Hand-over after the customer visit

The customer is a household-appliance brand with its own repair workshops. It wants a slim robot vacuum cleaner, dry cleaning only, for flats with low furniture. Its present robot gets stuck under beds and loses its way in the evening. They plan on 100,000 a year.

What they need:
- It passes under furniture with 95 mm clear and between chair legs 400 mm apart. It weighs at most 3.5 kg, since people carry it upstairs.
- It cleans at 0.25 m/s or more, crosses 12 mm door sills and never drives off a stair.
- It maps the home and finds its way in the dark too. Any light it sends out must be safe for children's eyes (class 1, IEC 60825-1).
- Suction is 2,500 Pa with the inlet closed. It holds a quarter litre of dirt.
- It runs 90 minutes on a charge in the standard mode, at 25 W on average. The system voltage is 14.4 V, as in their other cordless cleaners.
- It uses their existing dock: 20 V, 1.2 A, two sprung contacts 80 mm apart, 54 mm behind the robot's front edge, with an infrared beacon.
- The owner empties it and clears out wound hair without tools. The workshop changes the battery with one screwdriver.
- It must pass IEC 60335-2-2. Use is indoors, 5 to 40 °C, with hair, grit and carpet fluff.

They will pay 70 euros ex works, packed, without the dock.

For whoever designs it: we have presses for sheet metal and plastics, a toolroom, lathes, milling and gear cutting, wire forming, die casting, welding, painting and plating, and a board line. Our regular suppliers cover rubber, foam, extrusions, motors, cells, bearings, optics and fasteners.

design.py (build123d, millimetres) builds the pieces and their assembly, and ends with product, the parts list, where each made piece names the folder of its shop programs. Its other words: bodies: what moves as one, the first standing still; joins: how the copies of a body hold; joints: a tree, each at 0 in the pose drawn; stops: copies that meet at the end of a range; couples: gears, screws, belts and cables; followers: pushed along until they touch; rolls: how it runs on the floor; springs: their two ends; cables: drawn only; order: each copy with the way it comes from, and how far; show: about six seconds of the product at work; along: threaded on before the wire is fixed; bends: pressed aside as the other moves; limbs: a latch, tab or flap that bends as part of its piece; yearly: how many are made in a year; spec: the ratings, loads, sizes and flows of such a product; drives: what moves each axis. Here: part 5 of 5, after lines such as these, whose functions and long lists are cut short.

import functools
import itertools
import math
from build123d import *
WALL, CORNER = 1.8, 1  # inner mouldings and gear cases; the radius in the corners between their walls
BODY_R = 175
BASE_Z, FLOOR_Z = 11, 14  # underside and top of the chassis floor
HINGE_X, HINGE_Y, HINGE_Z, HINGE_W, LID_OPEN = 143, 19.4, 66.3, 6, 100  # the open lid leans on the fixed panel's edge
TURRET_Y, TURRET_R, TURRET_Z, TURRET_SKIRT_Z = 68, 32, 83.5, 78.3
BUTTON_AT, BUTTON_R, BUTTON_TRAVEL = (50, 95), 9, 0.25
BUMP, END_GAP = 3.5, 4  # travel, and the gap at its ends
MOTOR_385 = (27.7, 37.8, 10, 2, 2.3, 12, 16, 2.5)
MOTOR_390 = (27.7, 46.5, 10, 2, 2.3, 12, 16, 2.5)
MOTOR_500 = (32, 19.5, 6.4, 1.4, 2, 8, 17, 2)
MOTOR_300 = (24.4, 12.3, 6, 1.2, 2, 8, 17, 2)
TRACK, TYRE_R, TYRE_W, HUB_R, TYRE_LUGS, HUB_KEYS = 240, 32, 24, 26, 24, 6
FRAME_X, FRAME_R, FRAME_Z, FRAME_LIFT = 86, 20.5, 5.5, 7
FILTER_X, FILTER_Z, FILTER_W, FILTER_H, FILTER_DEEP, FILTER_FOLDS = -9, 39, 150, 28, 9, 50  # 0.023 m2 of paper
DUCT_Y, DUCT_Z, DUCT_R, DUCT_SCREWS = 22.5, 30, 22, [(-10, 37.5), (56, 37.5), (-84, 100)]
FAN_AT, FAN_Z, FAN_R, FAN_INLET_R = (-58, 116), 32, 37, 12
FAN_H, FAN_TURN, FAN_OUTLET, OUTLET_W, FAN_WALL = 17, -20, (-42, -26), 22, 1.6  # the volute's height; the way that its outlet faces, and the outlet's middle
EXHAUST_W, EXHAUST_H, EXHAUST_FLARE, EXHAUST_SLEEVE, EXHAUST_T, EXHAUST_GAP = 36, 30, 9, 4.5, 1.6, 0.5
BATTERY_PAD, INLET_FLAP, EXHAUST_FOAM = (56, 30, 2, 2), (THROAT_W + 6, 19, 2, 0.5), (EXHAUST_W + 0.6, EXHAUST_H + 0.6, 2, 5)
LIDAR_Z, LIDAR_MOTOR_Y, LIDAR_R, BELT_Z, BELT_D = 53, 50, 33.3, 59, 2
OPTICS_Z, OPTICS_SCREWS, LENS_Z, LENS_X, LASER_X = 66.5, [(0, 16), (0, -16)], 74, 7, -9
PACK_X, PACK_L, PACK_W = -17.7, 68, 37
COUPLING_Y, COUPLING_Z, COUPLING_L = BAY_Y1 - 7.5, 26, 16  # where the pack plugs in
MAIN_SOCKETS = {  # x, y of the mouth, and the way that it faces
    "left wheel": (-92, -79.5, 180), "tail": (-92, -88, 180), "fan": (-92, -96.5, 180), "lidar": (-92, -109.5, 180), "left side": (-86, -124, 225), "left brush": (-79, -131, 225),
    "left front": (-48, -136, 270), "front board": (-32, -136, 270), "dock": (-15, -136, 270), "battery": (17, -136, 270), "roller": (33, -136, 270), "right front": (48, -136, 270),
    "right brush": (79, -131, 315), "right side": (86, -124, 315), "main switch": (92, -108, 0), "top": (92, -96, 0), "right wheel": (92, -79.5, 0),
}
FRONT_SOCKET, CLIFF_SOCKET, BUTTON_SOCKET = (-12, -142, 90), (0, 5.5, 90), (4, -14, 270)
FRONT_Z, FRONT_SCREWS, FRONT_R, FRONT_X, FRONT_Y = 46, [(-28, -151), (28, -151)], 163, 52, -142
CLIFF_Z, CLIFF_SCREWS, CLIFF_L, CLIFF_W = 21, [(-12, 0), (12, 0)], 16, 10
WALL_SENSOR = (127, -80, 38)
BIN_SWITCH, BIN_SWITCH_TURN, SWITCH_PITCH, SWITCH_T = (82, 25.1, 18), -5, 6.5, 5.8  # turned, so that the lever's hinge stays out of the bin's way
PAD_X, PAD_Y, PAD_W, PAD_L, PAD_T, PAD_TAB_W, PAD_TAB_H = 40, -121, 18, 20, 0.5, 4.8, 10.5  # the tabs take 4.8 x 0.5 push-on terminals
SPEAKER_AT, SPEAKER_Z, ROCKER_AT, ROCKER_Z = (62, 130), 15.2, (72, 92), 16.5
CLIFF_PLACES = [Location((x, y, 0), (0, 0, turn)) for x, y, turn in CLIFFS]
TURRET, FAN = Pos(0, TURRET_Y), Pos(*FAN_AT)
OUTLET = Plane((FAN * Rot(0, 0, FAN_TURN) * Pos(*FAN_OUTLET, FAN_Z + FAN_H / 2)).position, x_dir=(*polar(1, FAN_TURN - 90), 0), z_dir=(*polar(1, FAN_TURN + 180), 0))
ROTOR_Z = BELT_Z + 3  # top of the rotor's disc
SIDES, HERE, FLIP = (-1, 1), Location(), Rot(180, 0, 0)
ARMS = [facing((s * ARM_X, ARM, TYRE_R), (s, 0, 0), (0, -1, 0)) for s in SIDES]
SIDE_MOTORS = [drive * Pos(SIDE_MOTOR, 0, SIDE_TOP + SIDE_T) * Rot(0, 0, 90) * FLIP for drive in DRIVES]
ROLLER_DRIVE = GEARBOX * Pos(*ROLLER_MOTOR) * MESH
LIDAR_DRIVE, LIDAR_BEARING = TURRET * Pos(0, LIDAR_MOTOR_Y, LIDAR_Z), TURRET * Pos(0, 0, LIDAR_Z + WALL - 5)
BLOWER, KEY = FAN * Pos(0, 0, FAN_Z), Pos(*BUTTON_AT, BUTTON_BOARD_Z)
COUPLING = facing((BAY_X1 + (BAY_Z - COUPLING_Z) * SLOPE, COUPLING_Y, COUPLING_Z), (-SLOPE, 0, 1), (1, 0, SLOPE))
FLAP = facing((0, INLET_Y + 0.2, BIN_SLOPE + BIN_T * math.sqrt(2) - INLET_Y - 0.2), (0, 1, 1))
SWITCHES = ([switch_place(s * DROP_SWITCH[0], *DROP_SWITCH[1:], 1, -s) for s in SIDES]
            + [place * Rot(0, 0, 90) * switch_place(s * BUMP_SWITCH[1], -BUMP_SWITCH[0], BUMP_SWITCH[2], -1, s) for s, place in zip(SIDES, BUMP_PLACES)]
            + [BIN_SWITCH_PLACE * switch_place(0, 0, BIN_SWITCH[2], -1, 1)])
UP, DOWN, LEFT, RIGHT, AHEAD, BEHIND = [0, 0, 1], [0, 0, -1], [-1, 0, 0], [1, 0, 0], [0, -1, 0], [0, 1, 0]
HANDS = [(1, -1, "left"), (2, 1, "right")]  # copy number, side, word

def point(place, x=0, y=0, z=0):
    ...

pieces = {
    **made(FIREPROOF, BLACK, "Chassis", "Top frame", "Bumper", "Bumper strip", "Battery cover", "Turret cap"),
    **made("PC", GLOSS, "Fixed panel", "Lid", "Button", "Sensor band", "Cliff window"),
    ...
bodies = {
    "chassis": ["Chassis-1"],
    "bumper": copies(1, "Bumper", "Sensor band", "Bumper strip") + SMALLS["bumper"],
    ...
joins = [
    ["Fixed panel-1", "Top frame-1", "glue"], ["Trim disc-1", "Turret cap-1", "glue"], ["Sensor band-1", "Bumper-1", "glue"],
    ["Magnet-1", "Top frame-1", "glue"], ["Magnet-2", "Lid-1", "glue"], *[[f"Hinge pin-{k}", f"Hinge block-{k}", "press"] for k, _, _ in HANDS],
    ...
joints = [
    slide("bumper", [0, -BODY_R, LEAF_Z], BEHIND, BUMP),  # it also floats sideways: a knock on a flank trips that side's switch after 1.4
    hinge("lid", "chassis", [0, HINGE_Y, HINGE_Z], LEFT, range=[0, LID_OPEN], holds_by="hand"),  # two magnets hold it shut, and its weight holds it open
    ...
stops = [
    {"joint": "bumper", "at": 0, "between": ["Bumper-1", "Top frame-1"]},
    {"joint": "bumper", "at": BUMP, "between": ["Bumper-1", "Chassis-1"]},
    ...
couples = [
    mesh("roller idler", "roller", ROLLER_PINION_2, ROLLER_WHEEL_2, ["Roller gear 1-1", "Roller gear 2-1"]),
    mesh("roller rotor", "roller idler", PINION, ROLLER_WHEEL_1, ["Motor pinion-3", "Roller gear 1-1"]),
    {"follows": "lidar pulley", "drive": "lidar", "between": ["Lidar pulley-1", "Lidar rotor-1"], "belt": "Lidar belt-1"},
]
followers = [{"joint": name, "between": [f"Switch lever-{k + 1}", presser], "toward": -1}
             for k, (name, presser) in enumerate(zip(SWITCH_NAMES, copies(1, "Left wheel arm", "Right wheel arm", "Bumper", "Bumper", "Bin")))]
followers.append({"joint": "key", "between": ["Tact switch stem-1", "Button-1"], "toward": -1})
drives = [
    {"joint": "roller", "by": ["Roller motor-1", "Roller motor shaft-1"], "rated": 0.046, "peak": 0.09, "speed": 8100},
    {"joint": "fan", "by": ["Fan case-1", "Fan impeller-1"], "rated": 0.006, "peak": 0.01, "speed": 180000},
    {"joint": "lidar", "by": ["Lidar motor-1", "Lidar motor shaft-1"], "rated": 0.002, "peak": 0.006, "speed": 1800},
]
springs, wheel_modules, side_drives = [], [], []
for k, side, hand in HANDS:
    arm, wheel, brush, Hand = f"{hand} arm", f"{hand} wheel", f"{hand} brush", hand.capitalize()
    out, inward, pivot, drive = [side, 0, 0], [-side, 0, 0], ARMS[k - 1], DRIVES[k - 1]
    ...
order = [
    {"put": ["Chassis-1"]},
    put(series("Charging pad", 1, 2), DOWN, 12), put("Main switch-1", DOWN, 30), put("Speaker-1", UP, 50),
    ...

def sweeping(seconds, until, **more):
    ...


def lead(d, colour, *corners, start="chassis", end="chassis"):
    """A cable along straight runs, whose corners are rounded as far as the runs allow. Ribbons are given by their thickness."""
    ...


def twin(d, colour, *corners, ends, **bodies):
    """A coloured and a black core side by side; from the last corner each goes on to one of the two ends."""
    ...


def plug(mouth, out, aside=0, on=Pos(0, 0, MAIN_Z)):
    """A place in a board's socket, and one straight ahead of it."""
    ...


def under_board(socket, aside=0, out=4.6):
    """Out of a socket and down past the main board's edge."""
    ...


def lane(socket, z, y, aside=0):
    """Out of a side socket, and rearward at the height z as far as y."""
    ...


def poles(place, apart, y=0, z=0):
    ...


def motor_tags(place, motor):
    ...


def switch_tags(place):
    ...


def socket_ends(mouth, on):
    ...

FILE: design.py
# Rails: VBAT, 14.4 V and 5 A from the pack through fuse and main switch (3.8 A with every drive at its rating, 1.7 A in the standard mode); 5 V and 2 A from a step-down converter;
#   3.3 V and 0.8 A from a linear regulator; the dock's 20 V and 1.2 A through the pads to the step-down converter and to a MAX1873 charger, which holds the pack to 0.8 A and 16.8 V.
# Wheel motors and roller motor: a DRV8870 bridge each on VBAT, limited to 1.8 A; "left wheel", "right wheel" and "roller" leads. Hall encoders: 3.3 V, in the wheels' leads.
# Side motors: a low-side switch each on VBAT, 0.5 A; "left brush" and "right brush" leads, whose sockets have opposite polarity. Fan: its own driver on VBAT, 1.8 A, with PWM and speed signal; "fan" lead.
# Lidar: motor on a low-side switch at 5 V; head and angle sensor on 5 V and a serial link through the slip ring; "lidar" leads.
# Cliff, wall and front sensors: 3.3 V, analogue inputs. Drop, bumper and bin switches and the button: inputs that stop the drives. Speaker: amplifier on 5 V.
# There are no brakes; the main switch cuts VBAT, and with it every drive.
# The front board's lead is a flat, reversed one (way 1 to way 8), since its two sockets face each other; the other leads keep their order.
# Of each harness two cores are drawn, and its signal cores run with them
# Motors, switches and speaker come on their leads, and rocker and pads take push-on terminals, so nothing is soldered in the chassis
CONE, ROCKER, PAD_TIP = Pos(SPEAKER_AT[0], SPEAKER_AT[1] - 9, SPEAKER_Z), Pos(*ROCKER_AT, ROCKER_Z), BASE_Z - PAD_T + PAD_TAB_H - 0.2
TAILS = [place * Pos(0, 0, CLIFF_Z) for place in CLIFF_PLACES[4:]]
cables = [
    *twin(1.6, "red", *under_board("battery", 0, 5.6), (33.5, -124, 49.7), (35, COUPLING_Y, 49), point(COUPLING, -2.6, 0, COUPLING_L + 7),
          ends=[point(COUPLING, -2.6, s * 1.5, COUPLING_L) for s in SIDES]),
    # the pack's own lead, 65 long, lies folded in the end of the bay: it is plugged and pulled while the pack hangs below the open bay
    *twin(1.6, "red", point(COUPLING, -2.6), (21.7, COUPLING_Y, 16.5), (21.7, -97, 16.5), (21.7, -97, 43), ends=[(PACK_X + PACK_L / 2, -97, 43 + s) for s in SIDES]),
    lead(1.2, "red", *under_board("dock", -2), (-21, -126, 52), (-PAD_X, PAD_Y + 10.75, 45), (-PAD_X, PAD_Y + 10.75, PAD_TIP)),
    lead(1.2, "black", *under_board("dock"), (-4, -124, 53), (29, -125, 46), (PAD_X, PAD_Y + 10.75, 36), (PAD_X, PAD_Y + 10.75, PAD_TIP)),
    *twin(1.2, "red", *under_board("roller"), (39, -124, 52), (37, -104, 44), point(ROLLER_DRIVE, z=-MOTOR_390[1] - 9), ends=motor_tags(ROLLER_DRIVE * Rot(0, 0, 90), MOTOR_390),
          end="roller frame"),
    *twin(1, "grey", *under_board("front board"), (-28, -130, 49.9), plug(FRONT_SOCKET, 12, on=Pos(0, 0, FRONT_Z))[1], ends=socket_ends(FRONT_SOCKET, Pos(0, 0, FRONT_Z))),
    *twin(1.3, "red", *lane("fan", 51.5, 38), (-76, 42, 51.5), (FAN_AT[0], 66, 51.7), ends=poles(BLOWER, 2, -26.5, FAN_H + 2.5)),
    *twin(1, "grey", *lane("lidar", 49, 37, 1.2), (-70, 40, 44), (-34, 57, 34), point(TURRET, z=34), ends=poles(TURRET, 2, z=LIDAR_Z + WALL - 11)),
    *twin(1, "red", *lane("lidar", 47, 39, -3), (-72, 42, 41), (-34, 64, 32), (-8, 92, 31), point(LIDAR_DRIVE, z=-MOTOR_300[1] - 10), ends=motor_tags(LIDAR_DRIVE, MOTOR_300)),
    *twin(0.6, "grey", point(TURRET, z=ROTOR_Z), *[point(TURRET, x, y, ROTOR_Z + 2.2) for x, y in ((0, 0), (-16, 7), (-16, -8), (10, -8))],
          ends=poles(TURRET * Pos(10, -8) * Rot(0, 0, 90), 1, z=OPTICS_Z), start="lidar", end="lidar"),  # slack enough to plug the optics in before they are screwed down
    *twin(0.4, "grey", point(TURRET, 17.6, 0, 58), point(TURRET, 16, 0, 58), ends=[point(TURRET, 16, s * 0.3, OPTICS_Z) for s in SIDES], start="lidar", end="lidar"),
    # a service loop of 120, so that the button's lead is plugged while the top is held off
    *twin(1, "grey", *lane("top", 52, 37, 2.4), (70, 42, 52), (62, 108, 46), (42, 108, 44), (42, 56, 46), (54, 52, 54), plug(BUTTON_SOCKET, 12, on=KEY)[1], ends=socket_ends(BUTTON_SOCKET, KEY)),
    *twin(1, "yellow", *lane("top", 50.3, 38), (80, 40, 44), point(SWITCHES[4], -2.54, -14, SWITCH_T / 2), ends=switch_tags(SWITCHES[4])),
    *twin(1, "red", *lane("top", 48.6, 38, -2.4), (80, 41, 47), (78, 70, 44), point(CONE, z=21), ends=poles(CONE, 3, z=3.7)),
    *twin(1, "red", *lane("main switch", 46.9, 39.5), (83, 42, 45), (82, 70, 42), point(ROCKER, z=25), ends=poles(ROCKER, 7, z=16.8)),
    # the tail's stair sensors: between duct and lidar, then under the lidar's motor; the left one's lead goes round behind the fan's post
    *twin(1, "white", *lane("tail", 45, 38, 1.2), (-72, 42, 38), (-30, 60, 31.8), (-6, 86, 27), (-13, 140, 27), (-22, 161, 26), (-42, 161, 25.5), plug(CLIFF_SOCKET, 5, on=TAILS[0])[1],
          ends=socket_ends(CLIFF_SOCKET, TAILS[0])),
    *twin(1, "white", *lane("tail", 43.3, 38, -1.2), (-72, 42, 36), (-30, 58, 31.8), (-4, 84, 25), (16, 122, 25.5), plug(CLIFF_SOCKET, 5, on=TAILS[1])[1],
          ends=socket_ends(CLIFF_SOCKET, TAILS[1])),
    *twin(1, "white", *plug(MAIN_SOCKETS["right side"], 4.2, 2), (117, -101, 58), point(Pos(*WALL_SENSOR), 5, 0, 15), ends=poles(Pos(*WALL_SENSOR) * Pos(5, 0), 1.2, z=6)),
]
for k, side, hand in HANDS:
    front, flank = (CLIFF_PLACES[number] * Pos(0, 0, CLIFF_Z) for number in (k - 1, k + 1))
    before_front, before_flank = (plug(CLIFF_SOCKET, 5, on=place)[1] for place in (front, flank))
    encoder, drop, bump = ARMS[k - 1] * Pos(10, 0, -MOTOR_385[1] - 4.5), SWITCHES[k - 1], SWITCHES[k + 1]
    x, y, _ = point(encoder)
    cables += [
        *twin(1.3, "blue", *lane(f"{hand} wheel", 54.5, 35), (x, y, 52), ends=[(x + s, y, TYRE_R + 6) for s in SIDES], end=f"{hand} arm"),
        *twin(1, "yellow", *lane(f"{hand} wheel", 58.2, 33, side * 4), (side * 125, 31.5, 53.4), (*point(drop, -2.54, -10.5)[:2], 53.4), ends=switch_tags(drop)),
        *twin(1, "red", *under_board(f"{hand} brush", 0, 3.2), point(SIDE_MOTORS[k - 1], 0, -6 * side, -MOTOR_500[1] - 4), ends=motor_tags(SIDE_MOTORS[k - 1], MOTOR_500)),
        *twin(1, "white", *plug(MAIN_SOCKETS[f"{hand} side"], 4, -side), (side * 118, -97, 56), (*before_flank[:2], 50), before_flank, ends=socket_ends(CLIFF_SOCKET, flank)),
        *twin(1, "white", *under_board(f"{hand} front", -side), (*before_front[:2], 46), before_front, ends=socket_ends(CLIFF_SOCKET, front)),
        *twin(1, "yellow", *plug(MAIN_SOCKETS[f"{hand} side"], 4, -3.4 * side), (side * 104, -110, 50), point(bump, -2.54, -14, SWITCH_T / 2), ends=switch_tags(bump)),
    ]

product = {
    "name": "Slim robot vacuum cleaner",
    "yearly": 100000,
    "pieces": pieces,
    "bodies": bodies,
    "joins": joins,
    "joints": joints,
    "stops": stops,
    "couples": couples,
    "followers": followers,
    "springs": springs,
    "limbs": [{"name": "inlet flap", "of": "Inlet flap-1", "box": [[-40, -6, -1], [40, 10, 1]], "at": point(FLAP, 0, -6, INLET_FLAP[3]), "axis": RIGHT, "range": [0, 60]}],
    "bends": [["Bumper spring-1", "Bumper-1"], ["Inlet bellows-1", "Roller frame-1"]],  # the bellows' lower flange is glued to the frame and goes with it
    # the centre of mass lies 10 ahead of the axle; with the lid open, on a slope of over 9 degrees, it rocks back by 4 and stands on its tail's edge
    "rolls": {"along": AHEAD, "wheels": [["left wheel", "Tyre-1"], ["right wheel", "Tyre-2"], ["caster wheel", "Caster wheel-1"]]},
    "drives": drives,
    "cables": cables,
    "order": order,
    "show": [
        {"move": {"button": BUTTON_TRAVEL}, "seconds": 0.15}, {"move": {"button": 0}, "seconds": 0.15},
        sweeping(1.5, 1.5, **{"roll": 180, "roller frame": FRAME_LIFT}), sweeping(1, 2.5, **{"roll": 300, "roller frame": 0}),
        sweeping(0.25, 2.75, bumper=BUMP), sweeping(0.75, 3.5, bumper=0, roll=220, caster=180),
        {"move": {"lid": LID_OPEN}, "seconds": 0.8}, {"move": {"bin": 58}, "seconds": 0.7}, {"move": {"bin": 0}, "seconds": 0.6}, {"move": {"lid": 0}, "seconds": 0.6},
    ],
    "spec": {
        "grams": 3100,
        "size": [None, 2 * BODY_R, TURRET_Z], "volts": 14.4, "run_hours": 1.5,
        "watts": 25,  # standard mode: fan 9, roller 6.5, wheels 5, side brushes 2, lidar 1.1, boards 1.4; with every drive at its rating it takes 54 W and runs 0.9 h
        # about 7 litres a second at full suction. Flap, filter and foams, which the air passes, are drawn shut and solid; this is its way from the filter to the exhaust foam
        "flows": [{"of": "air", "bar": 0.025, "in": [FILTER_X, DUCT_Y + 4, FILTER_Z], "out": point(OUTLET.location, z=EXHAUST_FLARE / 2), "bore": 5}],
    },
}
